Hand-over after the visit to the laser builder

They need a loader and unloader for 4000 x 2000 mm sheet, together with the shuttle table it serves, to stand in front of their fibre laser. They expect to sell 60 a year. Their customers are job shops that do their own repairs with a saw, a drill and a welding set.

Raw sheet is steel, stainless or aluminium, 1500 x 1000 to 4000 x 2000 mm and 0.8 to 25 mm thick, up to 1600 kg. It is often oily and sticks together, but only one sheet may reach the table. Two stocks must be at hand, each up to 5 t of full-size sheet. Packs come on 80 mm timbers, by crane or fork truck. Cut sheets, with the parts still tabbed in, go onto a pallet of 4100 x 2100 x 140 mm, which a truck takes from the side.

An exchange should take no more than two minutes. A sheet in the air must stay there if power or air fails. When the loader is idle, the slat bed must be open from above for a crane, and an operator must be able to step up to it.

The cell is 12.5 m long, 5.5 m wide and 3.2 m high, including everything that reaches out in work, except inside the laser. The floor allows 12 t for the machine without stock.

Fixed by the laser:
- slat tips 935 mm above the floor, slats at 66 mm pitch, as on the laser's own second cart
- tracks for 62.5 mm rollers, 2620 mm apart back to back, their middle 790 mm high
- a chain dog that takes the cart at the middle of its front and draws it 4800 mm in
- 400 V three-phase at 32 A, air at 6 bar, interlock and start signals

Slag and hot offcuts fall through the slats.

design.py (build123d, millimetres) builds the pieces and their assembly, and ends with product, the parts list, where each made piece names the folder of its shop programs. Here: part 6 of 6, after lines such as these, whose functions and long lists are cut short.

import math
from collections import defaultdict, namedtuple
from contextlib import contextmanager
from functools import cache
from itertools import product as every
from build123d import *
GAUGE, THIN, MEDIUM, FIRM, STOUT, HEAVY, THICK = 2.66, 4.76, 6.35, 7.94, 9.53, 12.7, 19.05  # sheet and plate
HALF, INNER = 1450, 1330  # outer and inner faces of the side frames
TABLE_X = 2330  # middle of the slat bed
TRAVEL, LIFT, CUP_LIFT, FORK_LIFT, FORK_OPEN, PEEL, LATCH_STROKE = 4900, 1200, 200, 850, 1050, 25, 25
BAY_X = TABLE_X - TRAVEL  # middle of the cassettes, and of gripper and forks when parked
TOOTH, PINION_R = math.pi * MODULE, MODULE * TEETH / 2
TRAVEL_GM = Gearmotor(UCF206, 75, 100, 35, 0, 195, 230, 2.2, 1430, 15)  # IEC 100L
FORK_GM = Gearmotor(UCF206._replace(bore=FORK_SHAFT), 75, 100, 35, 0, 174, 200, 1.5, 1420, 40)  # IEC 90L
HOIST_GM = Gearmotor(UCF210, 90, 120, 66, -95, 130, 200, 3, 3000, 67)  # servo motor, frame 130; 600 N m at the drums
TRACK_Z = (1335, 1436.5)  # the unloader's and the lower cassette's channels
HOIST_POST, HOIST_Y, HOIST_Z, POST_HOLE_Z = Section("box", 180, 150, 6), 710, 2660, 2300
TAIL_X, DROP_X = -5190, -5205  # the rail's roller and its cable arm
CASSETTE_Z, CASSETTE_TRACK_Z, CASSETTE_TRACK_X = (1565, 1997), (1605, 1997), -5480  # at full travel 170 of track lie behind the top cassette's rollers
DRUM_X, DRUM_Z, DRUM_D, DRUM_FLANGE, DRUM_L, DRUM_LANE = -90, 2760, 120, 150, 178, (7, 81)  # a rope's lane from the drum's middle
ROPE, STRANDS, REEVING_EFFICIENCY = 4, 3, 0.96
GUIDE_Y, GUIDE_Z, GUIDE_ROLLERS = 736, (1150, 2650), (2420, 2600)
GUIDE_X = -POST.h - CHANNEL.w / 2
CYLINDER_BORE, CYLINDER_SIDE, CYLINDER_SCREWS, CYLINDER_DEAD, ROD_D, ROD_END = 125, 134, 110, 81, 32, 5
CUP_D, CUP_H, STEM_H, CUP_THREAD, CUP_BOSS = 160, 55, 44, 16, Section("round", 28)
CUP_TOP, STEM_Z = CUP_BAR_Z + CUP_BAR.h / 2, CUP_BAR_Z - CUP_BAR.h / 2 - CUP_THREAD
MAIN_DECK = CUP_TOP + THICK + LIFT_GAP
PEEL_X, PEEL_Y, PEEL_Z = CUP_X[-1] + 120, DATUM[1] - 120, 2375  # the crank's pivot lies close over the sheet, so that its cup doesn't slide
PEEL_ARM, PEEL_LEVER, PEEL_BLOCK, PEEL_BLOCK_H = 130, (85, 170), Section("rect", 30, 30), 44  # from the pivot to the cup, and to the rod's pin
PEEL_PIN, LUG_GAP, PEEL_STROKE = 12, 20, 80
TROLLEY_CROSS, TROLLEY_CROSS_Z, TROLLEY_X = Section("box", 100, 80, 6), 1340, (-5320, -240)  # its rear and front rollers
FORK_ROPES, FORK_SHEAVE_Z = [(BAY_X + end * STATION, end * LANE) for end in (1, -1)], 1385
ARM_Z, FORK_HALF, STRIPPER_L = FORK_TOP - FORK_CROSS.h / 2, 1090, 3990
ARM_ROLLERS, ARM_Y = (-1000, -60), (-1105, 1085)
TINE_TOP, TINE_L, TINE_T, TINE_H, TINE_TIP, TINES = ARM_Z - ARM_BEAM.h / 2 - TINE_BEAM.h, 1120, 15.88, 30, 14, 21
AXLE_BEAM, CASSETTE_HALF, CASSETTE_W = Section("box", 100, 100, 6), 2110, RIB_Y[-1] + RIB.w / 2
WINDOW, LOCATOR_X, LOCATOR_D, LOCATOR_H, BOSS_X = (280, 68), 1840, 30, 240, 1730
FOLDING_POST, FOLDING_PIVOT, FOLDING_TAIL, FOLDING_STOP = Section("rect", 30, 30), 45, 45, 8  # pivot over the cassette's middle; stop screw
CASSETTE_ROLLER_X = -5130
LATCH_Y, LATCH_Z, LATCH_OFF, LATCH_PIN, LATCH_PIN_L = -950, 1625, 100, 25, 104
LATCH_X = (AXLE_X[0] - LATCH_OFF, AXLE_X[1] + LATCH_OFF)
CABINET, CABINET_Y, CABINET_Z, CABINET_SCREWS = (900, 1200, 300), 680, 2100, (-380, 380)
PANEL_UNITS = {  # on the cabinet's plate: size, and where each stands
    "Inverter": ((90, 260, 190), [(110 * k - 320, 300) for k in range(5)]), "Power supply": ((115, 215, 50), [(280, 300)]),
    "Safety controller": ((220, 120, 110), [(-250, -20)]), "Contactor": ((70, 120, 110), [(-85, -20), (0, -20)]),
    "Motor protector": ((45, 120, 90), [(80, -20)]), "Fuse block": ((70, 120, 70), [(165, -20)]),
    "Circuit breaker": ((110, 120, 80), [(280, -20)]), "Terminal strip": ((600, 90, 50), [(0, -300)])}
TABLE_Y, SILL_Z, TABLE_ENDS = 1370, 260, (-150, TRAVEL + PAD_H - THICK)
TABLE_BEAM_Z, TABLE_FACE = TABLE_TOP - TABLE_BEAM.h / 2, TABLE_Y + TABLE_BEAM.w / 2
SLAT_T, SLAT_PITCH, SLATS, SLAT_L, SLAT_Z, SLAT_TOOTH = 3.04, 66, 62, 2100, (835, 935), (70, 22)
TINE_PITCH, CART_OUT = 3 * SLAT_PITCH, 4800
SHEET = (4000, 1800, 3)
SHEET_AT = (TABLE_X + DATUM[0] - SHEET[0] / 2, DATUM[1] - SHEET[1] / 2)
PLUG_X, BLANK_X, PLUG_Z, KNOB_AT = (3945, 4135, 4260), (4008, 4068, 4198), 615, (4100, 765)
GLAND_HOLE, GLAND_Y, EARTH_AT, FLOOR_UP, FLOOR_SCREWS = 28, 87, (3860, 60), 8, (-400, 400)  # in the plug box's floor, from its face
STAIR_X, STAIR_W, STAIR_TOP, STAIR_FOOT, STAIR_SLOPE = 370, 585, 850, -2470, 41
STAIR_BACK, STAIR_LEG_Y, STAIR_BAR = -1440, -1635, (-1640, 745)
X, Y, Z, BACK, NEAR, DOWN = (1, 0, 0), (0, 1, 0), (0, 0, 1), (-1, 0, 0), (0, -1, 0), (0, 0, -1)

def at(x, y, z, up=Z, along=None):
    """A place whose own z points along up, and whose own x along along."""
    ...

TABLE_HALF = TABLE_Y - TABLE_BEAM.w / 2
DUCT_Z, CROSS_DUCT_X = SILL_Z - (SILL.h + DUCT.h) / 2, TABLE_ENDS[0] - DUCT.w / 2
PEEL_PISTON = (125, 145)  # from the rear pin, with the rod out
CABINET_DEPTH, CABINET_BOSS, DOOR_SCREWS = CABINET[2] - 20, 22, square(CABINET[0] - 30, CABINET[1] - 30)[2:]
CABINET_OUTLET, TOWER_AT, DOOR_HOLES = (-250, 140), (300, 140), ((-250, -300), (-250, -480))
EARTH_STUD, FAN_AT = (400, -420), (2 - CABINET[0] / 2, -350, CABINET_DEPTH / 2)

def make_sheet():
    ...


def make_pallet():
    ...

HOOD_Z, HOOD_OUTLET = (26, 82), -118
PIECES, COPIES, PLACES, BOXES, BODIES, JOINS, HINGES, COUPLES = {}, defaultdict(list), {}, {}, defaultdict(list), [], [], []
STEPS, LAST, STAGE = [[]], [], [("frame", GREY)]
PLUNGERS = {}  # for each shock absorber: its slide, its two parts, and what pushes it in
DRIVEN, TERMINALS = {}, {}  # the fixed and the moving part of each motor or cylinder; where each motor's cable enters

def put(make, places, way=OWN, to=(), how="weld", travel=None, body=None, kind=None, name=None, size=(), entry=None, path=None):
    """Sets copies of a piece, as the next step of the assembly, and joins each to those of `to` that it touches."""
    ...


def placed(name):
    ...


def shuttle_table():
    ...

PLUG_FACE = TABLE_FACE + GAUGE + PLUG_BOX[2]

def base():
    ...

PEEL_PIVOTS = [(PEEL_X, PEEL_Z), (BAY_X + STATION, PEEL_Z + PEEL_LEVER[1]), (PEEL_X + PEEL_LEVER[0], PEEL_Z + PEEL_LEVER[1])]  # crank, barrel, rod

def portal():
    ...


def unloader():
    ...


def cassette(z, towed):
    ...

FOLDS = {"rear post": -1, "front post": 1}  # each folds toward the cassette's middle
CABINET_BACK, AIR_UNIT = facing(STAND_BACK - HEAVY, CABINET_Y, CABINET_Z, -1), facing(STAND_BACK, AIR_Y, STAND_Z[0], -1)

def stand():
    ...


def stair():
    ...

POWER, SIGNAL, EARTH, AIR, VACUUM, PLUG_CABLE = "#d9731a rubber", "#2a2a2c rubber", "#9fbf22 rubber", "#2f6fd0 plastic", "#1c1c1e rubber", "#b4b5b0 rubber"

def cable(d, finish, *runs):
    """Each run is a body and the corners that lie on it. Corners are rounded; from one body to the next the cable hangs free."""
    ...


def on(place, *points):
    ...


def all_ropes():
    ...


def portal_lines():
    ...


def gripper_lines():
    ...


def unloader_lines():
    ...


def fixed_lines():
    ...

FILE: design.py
def cabinet_lines():
    inside = lambda x, y, z: on(CABINET_BACK, (x, y, z))[0]
    front, (bx, by), (tx, tz) = CABINET_BOSS + THIN + 110, DOOR_HOLES[1], TOWER_AT
    yield cable(6, SIGNAL, ["frame", inside(bx, by, CABINET[2] - 45), inside(bx, by, 210), inside(bx - 60, by + 60, 210), inside(bx - 60, -20, 210), inside(bx - 60, -20, front)])
    yield cable(6, SIGNAL, ["frame", inside(tx, CABINET[1] / 2 - 16, tz), inside(tx, 90, tz + 30), inside(-180, 90, tz + 30), inside(-180, -20, 210), inside(-180, -20, front)])

    def face(name, k, up, along=0):
        size, spots = PANEL_UNITS[name]
        return spots[k][0] + along, spots[k][1] + up, CABINET_BOSS + THIN + size[2]

    inverters, strip = range(len(PANEL_UNITS["Inverter"][1])), lambda x: face("Terminal strip", 0, 0, x)
    power = [((DOOR_HOLES[0][0] + 6, DOOR_HOLES[0][1], CABINET[2] - 45), face("Circuit breaker", 0, -20)), (face("Circuit breaker", 0, 20), face("Power supply", 0, -40)),
             (face("Circuit breaker", 0, 0), face("Contactor", 1, -20)), (face("Contactor", 1, 20), face("Contactor", 0, -20)), (face("Contactor", 0, 20), face("Fuse block", 0, -20)),
             (face("Circuit breaker", 0, 0, -25), face("Motor protector", 0, 20)), (face("Motor protector", 0, -20), strip(80)),
             *[(face("Fuse block", 0, 20), face("Inverter", k, -80)) for k in inverters], *[(face("Inverter", k, 70, 20), face("Inverter", k + 1, 70, -20)) for k in inverters[:-1]]]
    control = [(face("Power supply", 0, -65), face("Fuse block", 0, 0, 15)), (face("Fuse block", 0, 0, -15), strip(0)), (strip(-150), face("Safety controller", 0, -20, 40)),
               (strip(-280), (FAN_AT[0] + 30, FAN_AT[1] + 80, FAN_AT[2] + 90)), *[(face("Safety controller", 0, 0, 80), face(*unit, 0)) for unit in (("Contactor", 0), ("Contactor", 1), ("Motor protector", 0))],
               *[(face("Safety controller", 0, 20), face("Inverter", k, -50)) for k in inverters]]
    for d, finish, links in ((7, SIGNAL, power), (5, SIGNAL, control), (6, EARTH, [(strip(280), (*EARTH_STUD, z)) for z in (22, CABINET_DEPTH)])):
        for a, b in links:
            z = 215 if CABINET[2] - 50 < max(a[2], b[2]) else max(a[2], b[2], front) + 30
            yield cable(d, finish, ["frame", inside(*a), inside(a[0], a[1], z), inside(b[0], b[1], z), inside(*b)])


def into_socket(k):
    x, y = PLUG_X[k], GLAND_Y - PLUG_FACE
    return [(x, y, DUCT_Z), (x, y, PLUG_Z), (x, 14 - PLUG_FACE, PLUG_Z)]


def plug_cables():
    """They hang in loops from the three plugs, and go on under the table's sill, clear of the slat bed, to the laser."""
    y, top = -PLUG_FACE - sum(HOOD_Z) / 2, PLUG_Z + HOOD_OUTLET
    for x, d, low, swing in ((PLUG_X[0], 18, 100, 200), (PLUG_X[1] - 8, 14, 70, 130), (PLUG_X[1] + 8, 14, 150, 170), (PLUG_X[2] - 8, 14, 110, 150), (PLUG_X[2] + 8, 14, 170, 260)):
        yield cable(d, PLUG_CABLE, ["frame", (x, y, top), (x, y, top - 100), (x - 25, y, low + 40), (x + swing / 2, y + 40, low - 20), (x + swing, y + 130, 200), (x + swing + 60, -TABLE_Y, 170), (x + swing + 150, -TABLE_HALF, d / 2), (TABLE_ENDS[1], -TABLE_HALF - x % 90, d / 2)])


def slide(name, on, moves, point, axis, low, high, **after):
    return {"name": name, "type": "slide", "on": on, "moves": moves, "at": point, "axis": axis, "range": [low, high],
            **({"after": {joint.replace("_", " "): value for joint, value in after.items()}} if after else {})}


def stops(joint, *ends):
    return [{"joint": joint, "at": value, "between": pair} for value, pair in ends]


def motor_drive(joint, shaft, gm, radius, efficiency=1):
    """Force and speed at the rack or the load, from the motor's rating and a gearbox that passes 94 %."""
    speed = gm.rpm / gm.ratio * math.pi / 30 * radius
    force = round(0.94e6 * efficiency * gm.kw / speed)
    return {"joint": joint, "by": DRIVEN[shaft], "rated": force, "peak": 2 * force, "speed": round(speed), "brake": True}


def air_drive(joint, bore, rod, speed, count=1, lever=1):
    """The pull of cylinders at 6 bar."""
    force = round(0.6 * math.pi / 4 * (bore ** 2 - rod ** 2) * count * lever)
    return {"joint": joint, "by": DRIVEN[joint], "rated": force, "peak": force, "speed": speed}


HOISTS = {"lift": "hoist shaft", "fork lift": "fork hoist shaft"}

if __name__ == "__main__":
    shuttle_table()
    base()
    portal()
    unloader()
    cassette(CASSETTE_Z[0], towed=True)
    cassette(CASSETTE_Z[1], towed=False)
    stand()
    stair()
    put(make_sheet, [at(*SHEET_AT, SLAT_Z[1])], Z, body="sheet")
    put(make_pallet, [at(BAY_X, 0, 0)], NEAR, travel=2 * HALF, body="pallet")
    for name in ("Sheet", "Pallet", "Bearer"):
        PIECES[name]["prop"] = True

    assembly = Compound(children=[
        *placed("Sill"),  # Sill
        *placed("Table post"),  # Table post
        *placed("Table cross"),  # Table cross
        *placed("Cable duct"),  # Cable duct
        *placed("Cross duct"),  # Cross duct
        *placed("Table leg"),  # Table leg
        *placed("Foot plate"),  # Foot plate
        *placed("Table beam"),  # Table beam
        *placed("Table cap"),  # Table cap
        *placed("Table rail"),  # Table rail
        *placed("Table channel"),  # Table channel
        *placed("Levelling foot"),  # Levelling foot
        *placed("Channel stop"),  # Channel stop
        *placed("Cap screw M12x30"),  # Cap screw M12x30
        *placed("Cart beam"),  # Cart beam
        *placed("Cart end"),  # Cart end
        *placed("Cart cross"),  # Cart cross
        *placed("Cart lug"),  # Cart lug
        *placed("Slat comb"),  # Slat comb
        *placed("Cart roller pad"),  # Cart roller pad
        *placed("Shim pack 20x2"),  # Shim pack 20x2
        *placed("Roller stud"),  # Roller stud
        *placed("Roller ring"),  # Roller ring
        *placed("Slat"),  # Slat
        *placed("Table panel"),  # Table panel
        *placed("End panel"),  # End panel
        *placed("Stop button"),  # Stop button
        *placed("Panel nut"),  # Panel nut
        *placed("Plug box"),  # Plug box
        *placed("Isolator"),  # Isolator
        *placed("Plug box lid"),  # Plug box lid
        *placed("Lid end"),  # Lid end
        *placed("Blank plate"),  # Blank plate
        *placed("Socket"),  # Socket
        *placed("Signal socket"),  # Signal socket
        *placed("Air socket"),  # Air socket
        *placed("Button screw M4x10"),  # Button screw M4x10
        *placed("Nut M4"),  # Nut M4
        *placed("Plug box floor"),  # Plug box floor
        *placed("Grommet 28"),  # Grommet 28
        *placed("Button screw M5x10"),  # Button screw M5x10
        *placed("Plug"),  # Plug
        *placed("Signal plug"),  # Signal plug
        *placed("Air plug"),  # Air plug
        *placed("Locking lever"),  # Locking lever
        *placed("Base beam"),  # Base beam
        *placed("Leg"),  # Leg
        *placed("Bolt sleeve 120"),  # Bolt sleeve 120
        *placed("Low beam"),  # Low beam
        *placed("Base nose"),  # Base nose
        *placed("Base tail"),  # Base tail
        *placed("Base rail"),  # Base rail
        *placed("Base channel"),  # Base channel
        *placed("Base track"),  # Base track
        *placed("Drive plate"),  # Drive plate
        *placed("Inner leg"),  # Inner leg
        *placed("Leg nut plate"),  # Leg nut plate
        *placed("Foot bracket"),  # Foot bracket
        *placed("Bolt M16x35"),  # Bolt M16x35
        *placed("Type plate"),  # Type plate
        *placed("Base rack"),  # Base rack
        *placed("Cap screw M8x40"),  # Cap screw M8x40
        *placed("Proximity switch"),  # Proximity switch
        *placed("Tie"),  # Tie
        *placed("Tie plate"),  # Tie plate
        *placed("Bolt M16x140"),  # Bolt M16x140
        *placed("Cable tray"),  # Cable tray
        *placed("Chain trough"),  # Chain trough
        *placed("Chain end"),  # Chain end
        *placed("Button screw M5x12"),  # Button screw M5x12
        *placed("Nut M5"),  # Nut M5
        *placed("Damper body"),  # Damper body
        *placed("Damper plunger"),  # Damper plunger
        *placed("Button screw M6x16"),  # Button screw M6x16
        *placed("Terminal box"),  # Terminal box
        *placed("Cap screw M5x10"),  # Cap screw M5x10
        *placed("Travel gear case"),  # Travel gear case
        *placed("Travel gear output"),  # Travel gear output
        *placed("Travel stator"),  # Travel stator
        *placed("Travel rotor"),  # Travel rotor
        *placed("Travel brake"),  # Travel brake
        *placed("Travel encoder"),  # Travel encoder
        *placed("Travel cowl"),  # Travel cowl
        *placed("Bolt M10x35"),  # Bolt M10x35
        *placed("Cross stub"),  # Cross stub
        *placed("Key 8x7x40"),  # Key 8x7x40
        *placed("Set screw M6x8"),  # Set screw M6x8
        *placed("Cross tube"),  # Cross tube
        *placed("Spring pin 10"),  # Spring pin 10
        *placed("Pinion shaft"),  # Pinion shaft
        *placed("UCFL206 housing"),  # UCFL206 housing
        *placed("UCFL206 inner ring"),  # UCFL206 inner ring
        *placed("Set screw M6x5"),  # Set screw M6x5
        *placed("Bolt M14x30"),  # Bolt M14x30
        *placed("Bolt M14x60"),  # Bolt M14x60
        *placed("Nut M14"),  # Nut M14
        *placed("Chain tensioner"),  # Chain tensioner
        *placed("Cap screw M8x20"),  # Cap screw M8x20
        *placed("Sprocket"),  # Sprocket
        *placed("Chain"),  # Chain
        *placed("Set screw M6x12"),  # Set screw M6x12
        *placed("End washer"),  # End washer
        *placed("Bolt M12x25"),  # Bolt M12x25
        *placed("Chain cover"),  # Chain cover
        *placed("Cover floor"),  # Cover floor
        *placed("Support block"),  # Support block
        *placed("Support plate"),  # Support plate
        *placed("Bolt M16x70"),  # Bolt M16x70
        *placed("Shim pack 20x3"),  # Shim pack 20x3
        *placed("Rear post"),  # Rear post
        *placed("Side beam"),  # Side beam
        *placed("Lower guard beam near"),  # Lower guard beam near
        *placed("Upper guard beam near"),  # Upper guard beam near
        *placed("Front post"),  # Front post
        *placed("Post cap"),  # Post cap
        *placed("Mullion"),  # Mullion
        *placed("Front gusset"),  # Front gusset
        *placed("Rear gusset"),  # Rear gusset
        *placed("Cassette channel"),  # Cassette channel
        *placed("Front beam"),  # Front beam
        *placed("Lower guard beam far"),  # Lower guard beam far
        *placed("Upper guard beam far"),  # Upper guard beam far
        *placed("Rear beam"),  # Rear beam
        *placed("Rear beam cap"),  # Rear beam cap
        *placed("Rear beam strap"),  # Rear beam strap
        *placed("Rear knee"),  # Rear knee
        *placed("Hoist post"),  # Hoist post
        *placed("Head beam"),  # Head beam
        *placed("Head strut"),  # Head strut
        *placed("Latch beam"),  # Latch beam
        *placed("Tow bracket"),  # Tow bracket
        *placed("Latch block"),  # Latch block
        *placed("Guide channel"),  # Guide channel
        *placed("Hoist tail"),  # Hoist tail
        *placed("Hoist beam"),  # Hoist beam
        *placed("Cheek"),  # Cheek
        *placed("Rail flange"),  # Rail flange
        *placed("Slide rail near"),  # Slide rail near
        *placed("Slide rail far"),  # Slide rail far
        *placed("Rail plug"),  # Rail plug
        *placed("Slide channel"),  # Slide channel
        *placed("Wheel"),  # Wheel
        *placed("Wheel bearing outer"),  # Wheel bearing outer
        *placed("Wheel bearing inner"),  # Wheel bearing inner
        *placed("Wheel spacer"),  # Wheel spacer
        *placed("Axle"),  # Axle
        *placed("Rail rack"),  # Rail rack
        *placed("Cap screw M6x40"),  # Cap screw M6x40
        *placed("Cassette stop"),  # Cassette stop
        *placed("Cap screw M12x35"),  # Cap screw M12x35
        *placed("Latch barrel"),  # Latch barrel
        *placed("Latch rod"),  # Latch rod
        *placed("Latch pin"),  # Latch pin
        *placed("Cap screw M6x80"),  # Cap screw M6x80
        *placed("Sheave"),  # Sheave
        *placed("Rope guard"),  # Rope guard
        *placed("Sheave spacer 34"),  # Sheave spacer 34
        *placed("Sheave spacer 104"),  # Sheave spacer 104
        *placed("Sheave pin"),  # Sheave pin
        *placed("Load pin"),  # Load pin
        *placed("Stop pad"),  # Stop pad
        *placed("Hoist tube"),  # Hoist tube
        *placed("Hoist stub"),  # Hoist stub
        *placed("Spring pin 16"),  # Spring pin 16
        *placed("Key 14x9x160"),  # Key 14x9x160
        *placed("Hoist gear case"),  # Hoist gear case
        *placed("Hoist gear output"),  # Hoist gear output
        *placed("Hoist stator"),  # Hoist stator
        *placed("Hoist rotor"),  # Hoist rotor
        *placed("Hoist brake"),  # Hoist brake
        *placed("Hoist encoder"),  # Hoist encoder
        *placed("Hoist cowl"),  # Hoist cowl
        *placed("UCF210 housing"),  # UCF210 housing
        *placed("UCF210 inner ring"),  # UCF210 inner ring
        *placed("Set screw M6x6"),  # Set screw M6x6
        *placed("Drum"),  # Drum
        *placed("Set screw M10x50"),  # Set screw M10x50
        *placed("Rope clamp"),  # Rope clamp
        *placed("Bolt M8x20"),  # Bolt M8x20
        *placed("Bolt M14x35"),  # Bolt M14x35
        *placed("Grommet 50"),  # Grommet 50
        *placed("Drum cover"),  # Drum cover
        *placed("Main beam"),  # Main beam
        *placed("Main cap"),  # Main cap
        *placed("Guide plate"),  # Guide plate
        *placed("Gripper saddle"),  # Gripper saddle
        *placed("Tank saddle"),  # Tank saddle
        *placed("Rear deck saddle"),  # Rear deck saddle
        *placed("Front deck saddle"),  # Front deck saddle
        *placed("Deck"),  # Deck
        *placed("Lift plate"),  # Lift plate
        *placed("Bush housing"),  # Bush housing
        *placed("Bush"),  # Bush
        *placed("Cap screw M10x30"),  # Cap screw M10x30
        *placed("Cup cylinder barrel"),  # Cup cylinder barrel
        *placed("Cup cylinder rod"),  # Cup cylinder rod
        *placed("Bolt M12x35"),  # Bolt M12x35
        *placed("Floating joint"),  # Floating joint
        *placed("Sheave lug"),  # Sheave lug
        *placed("Block pin"),  # Block pin
        *placed("Rope terminal"),  # Rope terminal
        *placed("Nut M12"),  # Nut M12
        *placed("Vacuum pump"),  # Vacuum pump
        *placed("Cap screw M6x16"),  # Cap screw M6x16
        *placed("Valve terminal"),  # Valve terminal
        *placed("Pump hood"),  # Pump hood
        *placed("Vacuum tank"),  # Vacuum tank
        *placed("Cap screw M5x12"),  # Cap screw M5x12
        *placed("Io box"),  # Io box
        *placed("Io board"),  # Io board
        *placed("Cap screw M3x8"),  # Cap screw M3x8
        *placed("Io lid"),  # Io lid
        *placed("Cap screw M4x16"),  # Cap screw M4x16
        *placed("Cup beam"),  # Cup beam
        *placed("Cup beam cap"),  # Cup beam cap
        *placed("Cup bar"),  # Cup bar
        *placed("Cup cross"),  # Cup cross
        *placed("Lift foot"),  # Lift foot
        *placed("Crank lug"),  # Crank lug
        *placed("Cylinder lug"),  # Cylinder lug
        *placed("Cup boss"),  # Cup boss
        *placed("Cup stem"),  # Cup stem
        *placed("Cup"),  # Cup
        *placed("Hose elbow"),  # Hose elbow
        *placed("Vacuum switch"),  # Vacuum switch
        *placed("Field module"),  # Field module
        *placed("Thickness gauge"),  # Thickness gauge
        *placed("Cap screw M4x10"),  # Cap screw M4x10
        *placed("Peeler crank"),  # Peeler crank
        *placed("Peeler block"),  # Peeler block
        *placed("Peeler stem"),  # Peeler stem
        *placed("Peeler cup"),  # Peeler cup
        *placed("Peeler barrel"),  # Peeler barrel
        *placed("Peeler rod"),  # Peeler rod
        *placed("Pivot pin"),  # Pivot pin
        *placed("E-clip"),  # E-clip
        *placed("Cup column"),  # Cup column
        *placed("Cap screw M20x45"),  # Cap screw M20x45
        *placed("Hoist lid"),  # Hoist lid
        *placed("Side guard"),  # Side guard
        *placed("Rear guard"),  # Rear guard
        *placed("Grommet 36"),  # Grommet 36
        *placed("Front guard"),  # Front guard
        *placed("Kick plate"),  # Kick plate
        *placed("Drop flange"),  # Drop flange
        *placed("Drop arm"),  # Drop arm
        *placed("Portal chain bracket"),  # Portal chain bracket
        *placed("Cable liner 231"),  # Cable liner 231
        *placed("Cap screw M6x14"),  # Cap screw M6x14
        *placed("Pinion"),  # Pinion
        *placed("Set screw M6x10"),  # Set screw M6x10
        *placed("End stop"),  # End stop
        *placed("End stop rib"),  # End stop rib
        *placed("Bolt M16x40"),  # Bolt M16x40
        *placed("Trolley cross"),  # Trolley cross
        *placed("Trolley beam near"),  # Trolley beam near
        *placed("Trolley beam far"),  # Trolley beam far
        *placed("Trolley cap"),  # Trolley cap
        *placed("Trolley end"),  # Trolley end
        *placed("Torque plate"),  # Torque plate
        *placed("Trolley drop arm"),  # Trolley drop arm
        *placed("Trolley chain bracket"),  # Trolley chain bracket
        *placed("Cable liner 249"),  # Cable liner 249
        *placed("Trolley saddle"),  # Trolley saddle
        *placed("Sheave plate"),  # Sheave plate
        *placed("Dock plate"),  # Dock plate
        *placed("Dock funnel"),  # Dock funnel
        *placed("Winch beam"),  # Winch beam
        *placed("Winch cheek"),  # Winch cheek
        *placed("Roller pad"),  # Roller pad
        *placed("Fork cross"),  # Fork cross
        *placed("Fork side"),  # Fork side
        *placed("Fork drive cross"),  # Fork drive cross
        *placed("Fork deck"),  # Fork deck
        *placed("Stripper"),  # Stripper
        *placed("Rope bracket"),  # Rope bracket
        *placed("Dock pin"),  # Dock pin
        *placed("Fork gear case"),  # Fork gear case
        *placed("Fork gear output"),  # Fork gear output
        *placed("Fork stator"),  # Fork stator
        *placed("Fork rotor"),  # Fork rotor
        *placed("Fork brake"),  # Fork brake
        *placed("Fork encoder"),  # Fork encoder
        *placed("Fork cowl"),  # Fork cowl
        *placed("Fork shaft"),  # Fork shaft
        *placed("Key 12x8x80"),  # Key 12x8x80
        *placed("Arm beam"),  # Arm beam
        *placed("Tine beam"),  # Tine beam
        *placed("Tine"),  # Tine
        *placed("Arm bracket"),  # Arm bracket
        *placed("Bolt M10x16"),  # Bolt M10x16
        *placed("Fork arm"),  # Fork arm
        *placed("Rack arm"),  # Rack arm
        *placed("Fork rack"),  # Fork rack
        *placed("Countersunk screw M8x25"),  # Countersunk screw M8x25
        *placed("Fork pinion"),  # Fork pinion
        *placed("Fork washer"),  # Fork washer
        *placed("Trolley tube"),  # Trolley tube
        *placed("Trolley stub"),  # Trolley stub
        *placed("UCF206 housing"),  # UCF206 housing
        *placed("UCF206 inner ring"),  # UCF206 inner ring
        *placed("Bolt M10x30"),  # Bolt M10x30
        *placed("Pocket"),  # Pocket
        *placed("Rib splice"),  # Rib splice
        *placed("Middle rib"),  # Middle rib
        *placed("End rib"),  # End rib
        *placed("Axle beam"),  # Axle beam
        *placed("Tow beam"),  # Tow beam
        *placed("Bolt sleeve 100"),  # Bolt sleeve 100
        *placed("Pocket mouth"),  # Pocket mouth
        *placed("Lifting boss"),  # Lifting boss
        *placed("Locator block"),  # Locator block
        *placed("Tow end"),  # Tow end
        *placed("Cassette arm"),  # Cassette arm
        *placed("Latch eye"),  # Latch eye
        *placed("Shim pack 24x2"),  # Shim pack 24x2
        *placed("Cassette roller stud"),  # Cassette roller stud
        *placed("Cassette roller ring"),  # Cassette roller ring
        *placed("Post plate"),  # Post plate
        *placed("Cap screw M8x16"),  # Cap screw M8x16
        *placed("Folding post"),  # Folding post
        *placed("Star knob"),  # Star knob
        *placed("Locator"),  # Locator
        *placed("End locator"),  # End locator
        *placed("Bearer"),  # Bearer
        *placed("Axle end"),  # Axle end
        *placed("Stand post near"),  # Stand post near
        *placed("Stand post far"),  # Stand post far
        *placed("Stand beam"),  # Stand beam
        *placed("Stand foot plate"),  # Stand foot plate
        *placed("Stand lug"),  # Stand lug
        *placed("Cassette seat"),  # Cassette seat
        *placed("Nut plate"),  # Nut plate
        *placed("Cabinet pad"),  # Cabinet pad
        *placed("Park bracket"),  # Park bracket
        *placed("Button bracket"),  # Button bracket
        *placed("Braking resistor"),  # Braking resistor
        *placed("Rear wall"),  # Rear wall
        *placed("Air unit"),  # Air unit
        *placed("Cabinet"),  # Cabinet
        *placed("Signal tower"),  # Signal tower
        *placed("Cabinet plate"),  # Cabinet plate
        *placed("Inverter"),  # Inverter
        *placed("Cap screw M5x8"),  # Cap screw M5x8
        *placed("Power supply"),  # Power supply
        *placed("Safety controller"),  # Safety controller
        *placed("Contactor"),  # Contactor
        *placed("Motor protector"),  # Motor protector
        *placed("Fuse block"),  # Fuse block
        *placed("Circuit breaker"),  # Circuit breaker
        *placed("Terminal strip"),  # Terminal strip
        *placed("Cabinet door"),  # Cabinet door
        *placed("Main switch"),  # Main switch
        *placed("Hinge pin"),  # Hinge pin
        *placed("Cap screw M6x30"),  # Cap screw M6x30
        *placed("Bolt M16x130"),  # Bolt M16x130
        *placed("Stringer"),  # Stringer
        *placed("Stair side"),  # Stair side
        *placed("Stair leg"),  # Stair leg
        *placed("Stair bar"),  # Stair bar
        *placed("Tread"),  # Tread
        *placed("Sheet"),  # Sheet
        *placed("Pallet"),  # Pallet
    ])

    cup_lips, hoist_r = STEM_Z - STEM_H - CUP_H, (DRUM_D + ROPE) / 2 / STRANDS
    reach, dip = cup_lips - CUP_LIFT - SLAT_Z[1] - SHEET[2], TINE_TOP - SLAT_Z[1] + 10
    fork_rope = (FORK_ROPES[0][0], HOIST_Y + FORK_ROPES[0][1], FORK_SHEAVE_Z)
    (crank_x, crank_z), (barrel_x, barrel_z), (rod_x, rod_z) = PEEL_PIVOTS
    product = {
        "name": "Sheet loader and unloader 4000 x 2000 with shuttle table",
        "yearly": 60,
        "pieces": PIECES,
        "bodies": BODIES,
        "joins": JOINS,
        "joints": [
            slide("travel", "frame", "carriage", (TAIL_X, 0, TRACK_Z[0]), X, 0, TRAVEL),
            slide("lift", "carriage", "gripper", (GUIDE_X, 0, GUIDE_ROLLERS[0]), Z, -LIFT, 0, travel=TRAVEL),
            slide("cup lift", "gripper", "cup frame", (BAY_X, 0, MAIN_DECK), Z, -CUP_LIFT, 0),
            {"name": "peeler", "type": "hinge", "on": "cup frame", "moves": "peeler", "at": (crank_x, PEEL_Y, crank_z), "axis": NEAR, "range": [0, PEEL]},
            {"name": "peeler barrel", "type": "hinge", "on": "cup frame", "moves": "peeler barrel", "at": (barrel_x, PEEL_Y, barrel_z), "axis": NEAR},
            slide("peeler rod", "peeler barrel", "peeler rod", (barrel_x + PEEL_PISTON[1], PEEL_Y, barrel_z), X, -PEEL_STROKE, 0),
            slide("unloader", "frame", "trolley", (TROLLEY_X[0], 0, TRACK_Z[0]), X, 0, TRAVEL, travel=TRAVEL),
            {"name": "fork lift", "type": "cord", "on": "trolley", "moves": "fork frame", "at": fork_rope, "axis": DOWN, "range": [0, FORK_LIFT]},
            slide("forks", "fork frame", "near comb", (BAY_X, ARM_ROLLERS[0], ARM_Z), NEAR, 0, FORK_OPEN),
            slide("far comb", "fork frame", "far comb", (BAY_X, -ARM_ROLLERS[0], ARM_Z), Y, 0, FORK_OPEN),
            slide("tow pin", "carriage", "tow pin", (LATCH_X[1], LATCH_Y, LATCH_Z), DOWN, 0, LATCH_STROKE),
            slide("park pin", "frame", "park pin", (LATCH_X[0], LATCH_Y, LATCH_Z), Z, 0, LATCH_STROKE),
            {**slide("lower cassette", "frame", "lower cassette", (CASSETTE_ROLLER_X, 0, TRACK_Z[1]), X, 0, TRAVEL, park_pin=LATCH_STROKE, travel=TRAVEL),
             "holds_by": ["Latch pin-2", "Latch eye-1"]},
            *({"name": name, "type": "hinge", "on": "lower cassette", "moves": name, "at": (BAY_X + k * LOCATOR_X, -CASSETTE_W - THICK, CASSETTE_Z[0] + FOLDING_PIVOT),
               "axis": (0, -k, 0), "range": [0, 90], "holds_by": [f"Star knob-{n}", f"Folding post-{n}"]} for n, (name, k) in enumerate(FOLDS.items(), 1)),
            {**slide("cart", "frame", "cart", (TABLE_X, 0, TABLE_BEAM_Z), X, 0, CART_OUT), "comes_out": True},
            *(joint for joint, _, _ in PLUNGERS.values()),
            {**slide("sheet", "cart", "sheet", (*SHEET_AT, SLAT_Z[1]), Z, 0, 2100), "loose": True},
            {**slide("stair", "frame", "stair", (STAIR_X, STAIR_BACK, 0), NEAR, 0, 1000), "loose": True},
            {**slide("pallet", "frame", "pallet", (BAY_X, 0, 0), NEAR, 0, 2 * HALF), "loose": True},
            *HINGES],
        "stops": [
            *stops("travel", (0, ["Front post-1", "Damper body-1"]), (TRAVEL, ["Front post-1", "Damper body-3"])),
            *stops("lift", (0, ["Main beam-1", "Stop pad-1"]), (-LIFT, ["Roller ring-9", "Channel stop-3"])),
            *stops("cup lift", (0, DRIVEN["cup lift"]), (-CUP_LIFT, DRIVEN["cup lift"])),
            *stops("fork lift", (0, ["Fork side-1", "Stop pad-5"])),
            *stops("unloader", (0, ["Trolley cross-1", "Damper body-7"]), (TRAVEL, ["Damper body-5", "Front beam-1"])),
            *stops("cart", (0, ["Roller ring-1", "Channel stop-1"])),
            *(stop for name, (joint, parts, _) in PLUNGERS.items() for stop in stops(name, *((end, parts) for end in joint["range"]))),
            *stops("tow pin", (0, DRIVEN["tow pin"]), (LATCH_STROKE, DRIVEN["tow pin"])),
            *stops("park pin", (0, DRIVEN["park pin"]), (LATCH_STROKE, DRIVEN["park pin"]))],
        "followers": [{"joint": name, "between": [plunger, other], "toward": 1} for name, (_, (_, plunger), other) in PLUNGERS.items()],
        "loops": [{"between": ["peeler rod", "peeler"], "at": (rod_x, PEEL_Y, rod_z), "axis": NEAR}],
        "couples": [*COUPLES, *({"follows": shaft, "drive": joint, "ratio": math.degrees(1 / hoist_r), "cable": True} for joint, shaft in HOISTS.items())],
        "drives": [
            motor_drive("travel", "travel shaft", TRAVEL_GM, PINION_R), *(motor_drive(joint, shaft, HOIST_GM, hoist_r, REEVING_EFFICIENCY) for joint, shaft in HOISTS.items()),
            motor_drive("unloader", "unloader shaft", TRAVEL_GM, PINION_R), motor_drive("forks", "fork shaft", FORK_GM, PINION_R),
            air_drive("cup lift", CYLINDER_BORE, ROD_D, 50, 4), air_drive("peeler", 50, 20, 25, lever=PEEL_LEVER[1] / 1000),
            air_drive("tow pin", 50, 16, 100), air_drive("park pin", 50, 16, 100)],
        "tools": [{"on": "Cup bar-4", "at": (BAY_X, 0, cup_lips), "payload_kg": 1600},
                  {"on": "Tine-11", "at": (BAY_X, -500, TINE_TOP), "payload_kg": 1600}],
        "carries": [{"on": [copy for copy in BODIES[body] if " rib-" in copy], "newtons": 50000} for body in ("frame", "lower cassette")],
        # 400 V 3 ~, 32 A: plug 1, isolator, main switch, circuit breaker; from there through two contactors in series and the fuse block to five
        #   inverters (9.5 A each), and through the motor protector to the pump (2 A).
        #   Inverter 1: gripper's hoist (6.5 A). 2: unloader (4.8 A). 3: forks' hoist (6.5 A). 4: forks (3.5 A). 5: travel (4.8 A).
        #   One orange cable to each motor carries its power, earth, brake and encoder; a hoist's also its two top switches and two load pins.
        # DC link, 565 to 750 V: common to the five inverters. The choppers of 1 and 3 each feed a braking resistor, 5.6 kW at its peak and 1 kW
        #   steady, whose thermal switch drops the contactors. A loaded hoist returns 2.1 kW for 12 s, and a whole cycle 0.8 kW on average.
        # Earth: from plug 1 to the plug box and the terminal strip's bar; from there to cabinet, door and stand, and with each motor's and resistor's cable.
        # 24 V, 20 A: power supply and fuse block to the terminal strip, safety controller, signal tower, fan, air unit's valves, the home, end
        #   and latch switches, and, with the RS-485 bus in one black cable, the gripper's I/O board (1 A) and the cup frame's input module.
        #   The board reads the tank's vacuum switch, the double-sheet sensor and the cup lift's two switches, and drives ten coils: cup lift up
        #   and down, peeler, its cup, five groups of cup bars, and blow-off. The module reads a vacuum switch on each of the eight cup bars:
        #   the hoist doesn't lift, and the portal stops, unless every bar in use has 0.6 bar of vacuum.
        # Limits: from the safety encoders the inverters keep portal and unloader to creep speed over the last 400 of their travel, and apart.
        #   The load pins stop a hoist at 110 % of its load, and end its lowering, before a rope is slack, when the frame lands on a stack.
        #   The cup lift goes right out first, pushed by only 2.5 kN, which is less than the gripper's upper frame weighs.
        # Stop circuit: two contacts of each of six buttons (the table's corners, the stand, the cabinet), and through plug 2 the laser's interlock
        #   and the cell's light barrier, go to the safety controller, which drops both contactors, takes the inverters' torque off, lets the spring
        #   brakes close and dumps the air. The pump runs on, and check valves keep cylinders and vacuum.
        #   Start, reset and jog come from the laser's panel, through plug 2.
        # Air, 6 bar: plug 3, air unit, the gripper's valve terminal and both latches. The cup lift's down valve feeds the cylinders' upper ports
        #   through the 0.5 bar regulator, and the pilots of the check valves at their lower ports directly.
        "cables": [*all_ropes(), *portal_lines(), *gripper_lines(), *unloader_lines(), *fixed_lines(), *cabinet_lines(), *plug_cables()],
        "order": STEPS[0],
        "show": [
            {"move": {"travel": TRAVEL}, "seconds": 0.8},
            {"move": {"cup lift": -CUP_LIFT}, "seconds": 0.2}, {"move": {"lift": -reach}, "seconds": 0.4}, {"move": {"peeler": PEEL}, "seconds": 0.2},
            {"move": {"lift": 0, "cup lift": 0, "sheet": CUP_LIFT + reach}, "seconds": 0.5},
            {"move": {"unloader": TRAVEL, "peeler": 0}, "seconds": 0.6}, {"move": {"forks": FORK_OPEN}, "seconds": 0.3}, {"move": {"fork lift": dip}, "seconds": 0.2},
            {"move": {"forks": 0}, "seconds": 0.3}, {"move": {"fork lift": 0}, "seconds": 0.2}, {"move": {"unloader": 0}, "seconds": 0.6},
            {"move": {"lift": -reach, "cup lift": -CUP_LIFT, "sheet": 0, "fork lift": FORK_LIFT}, "seconds": 0.6},
            {"move": {"lift": 0, "cup lift": 0, "forks": FORK_OPEN}, "seconds": 0.5}, {"move": {"forks": 0}, "seconds": 0.3},
            {"move": {"travel": 0, "fork lift": 0}, "seconds": 0.8}],
        "mounted": [f"Levelling foot-{k + 1}" for k in range(len(COPIES["Levelling foot"]))],
        "stands": False,
        "spec": {"grams": 10.5e6, "volts": 400, "watts": 10000},
    }
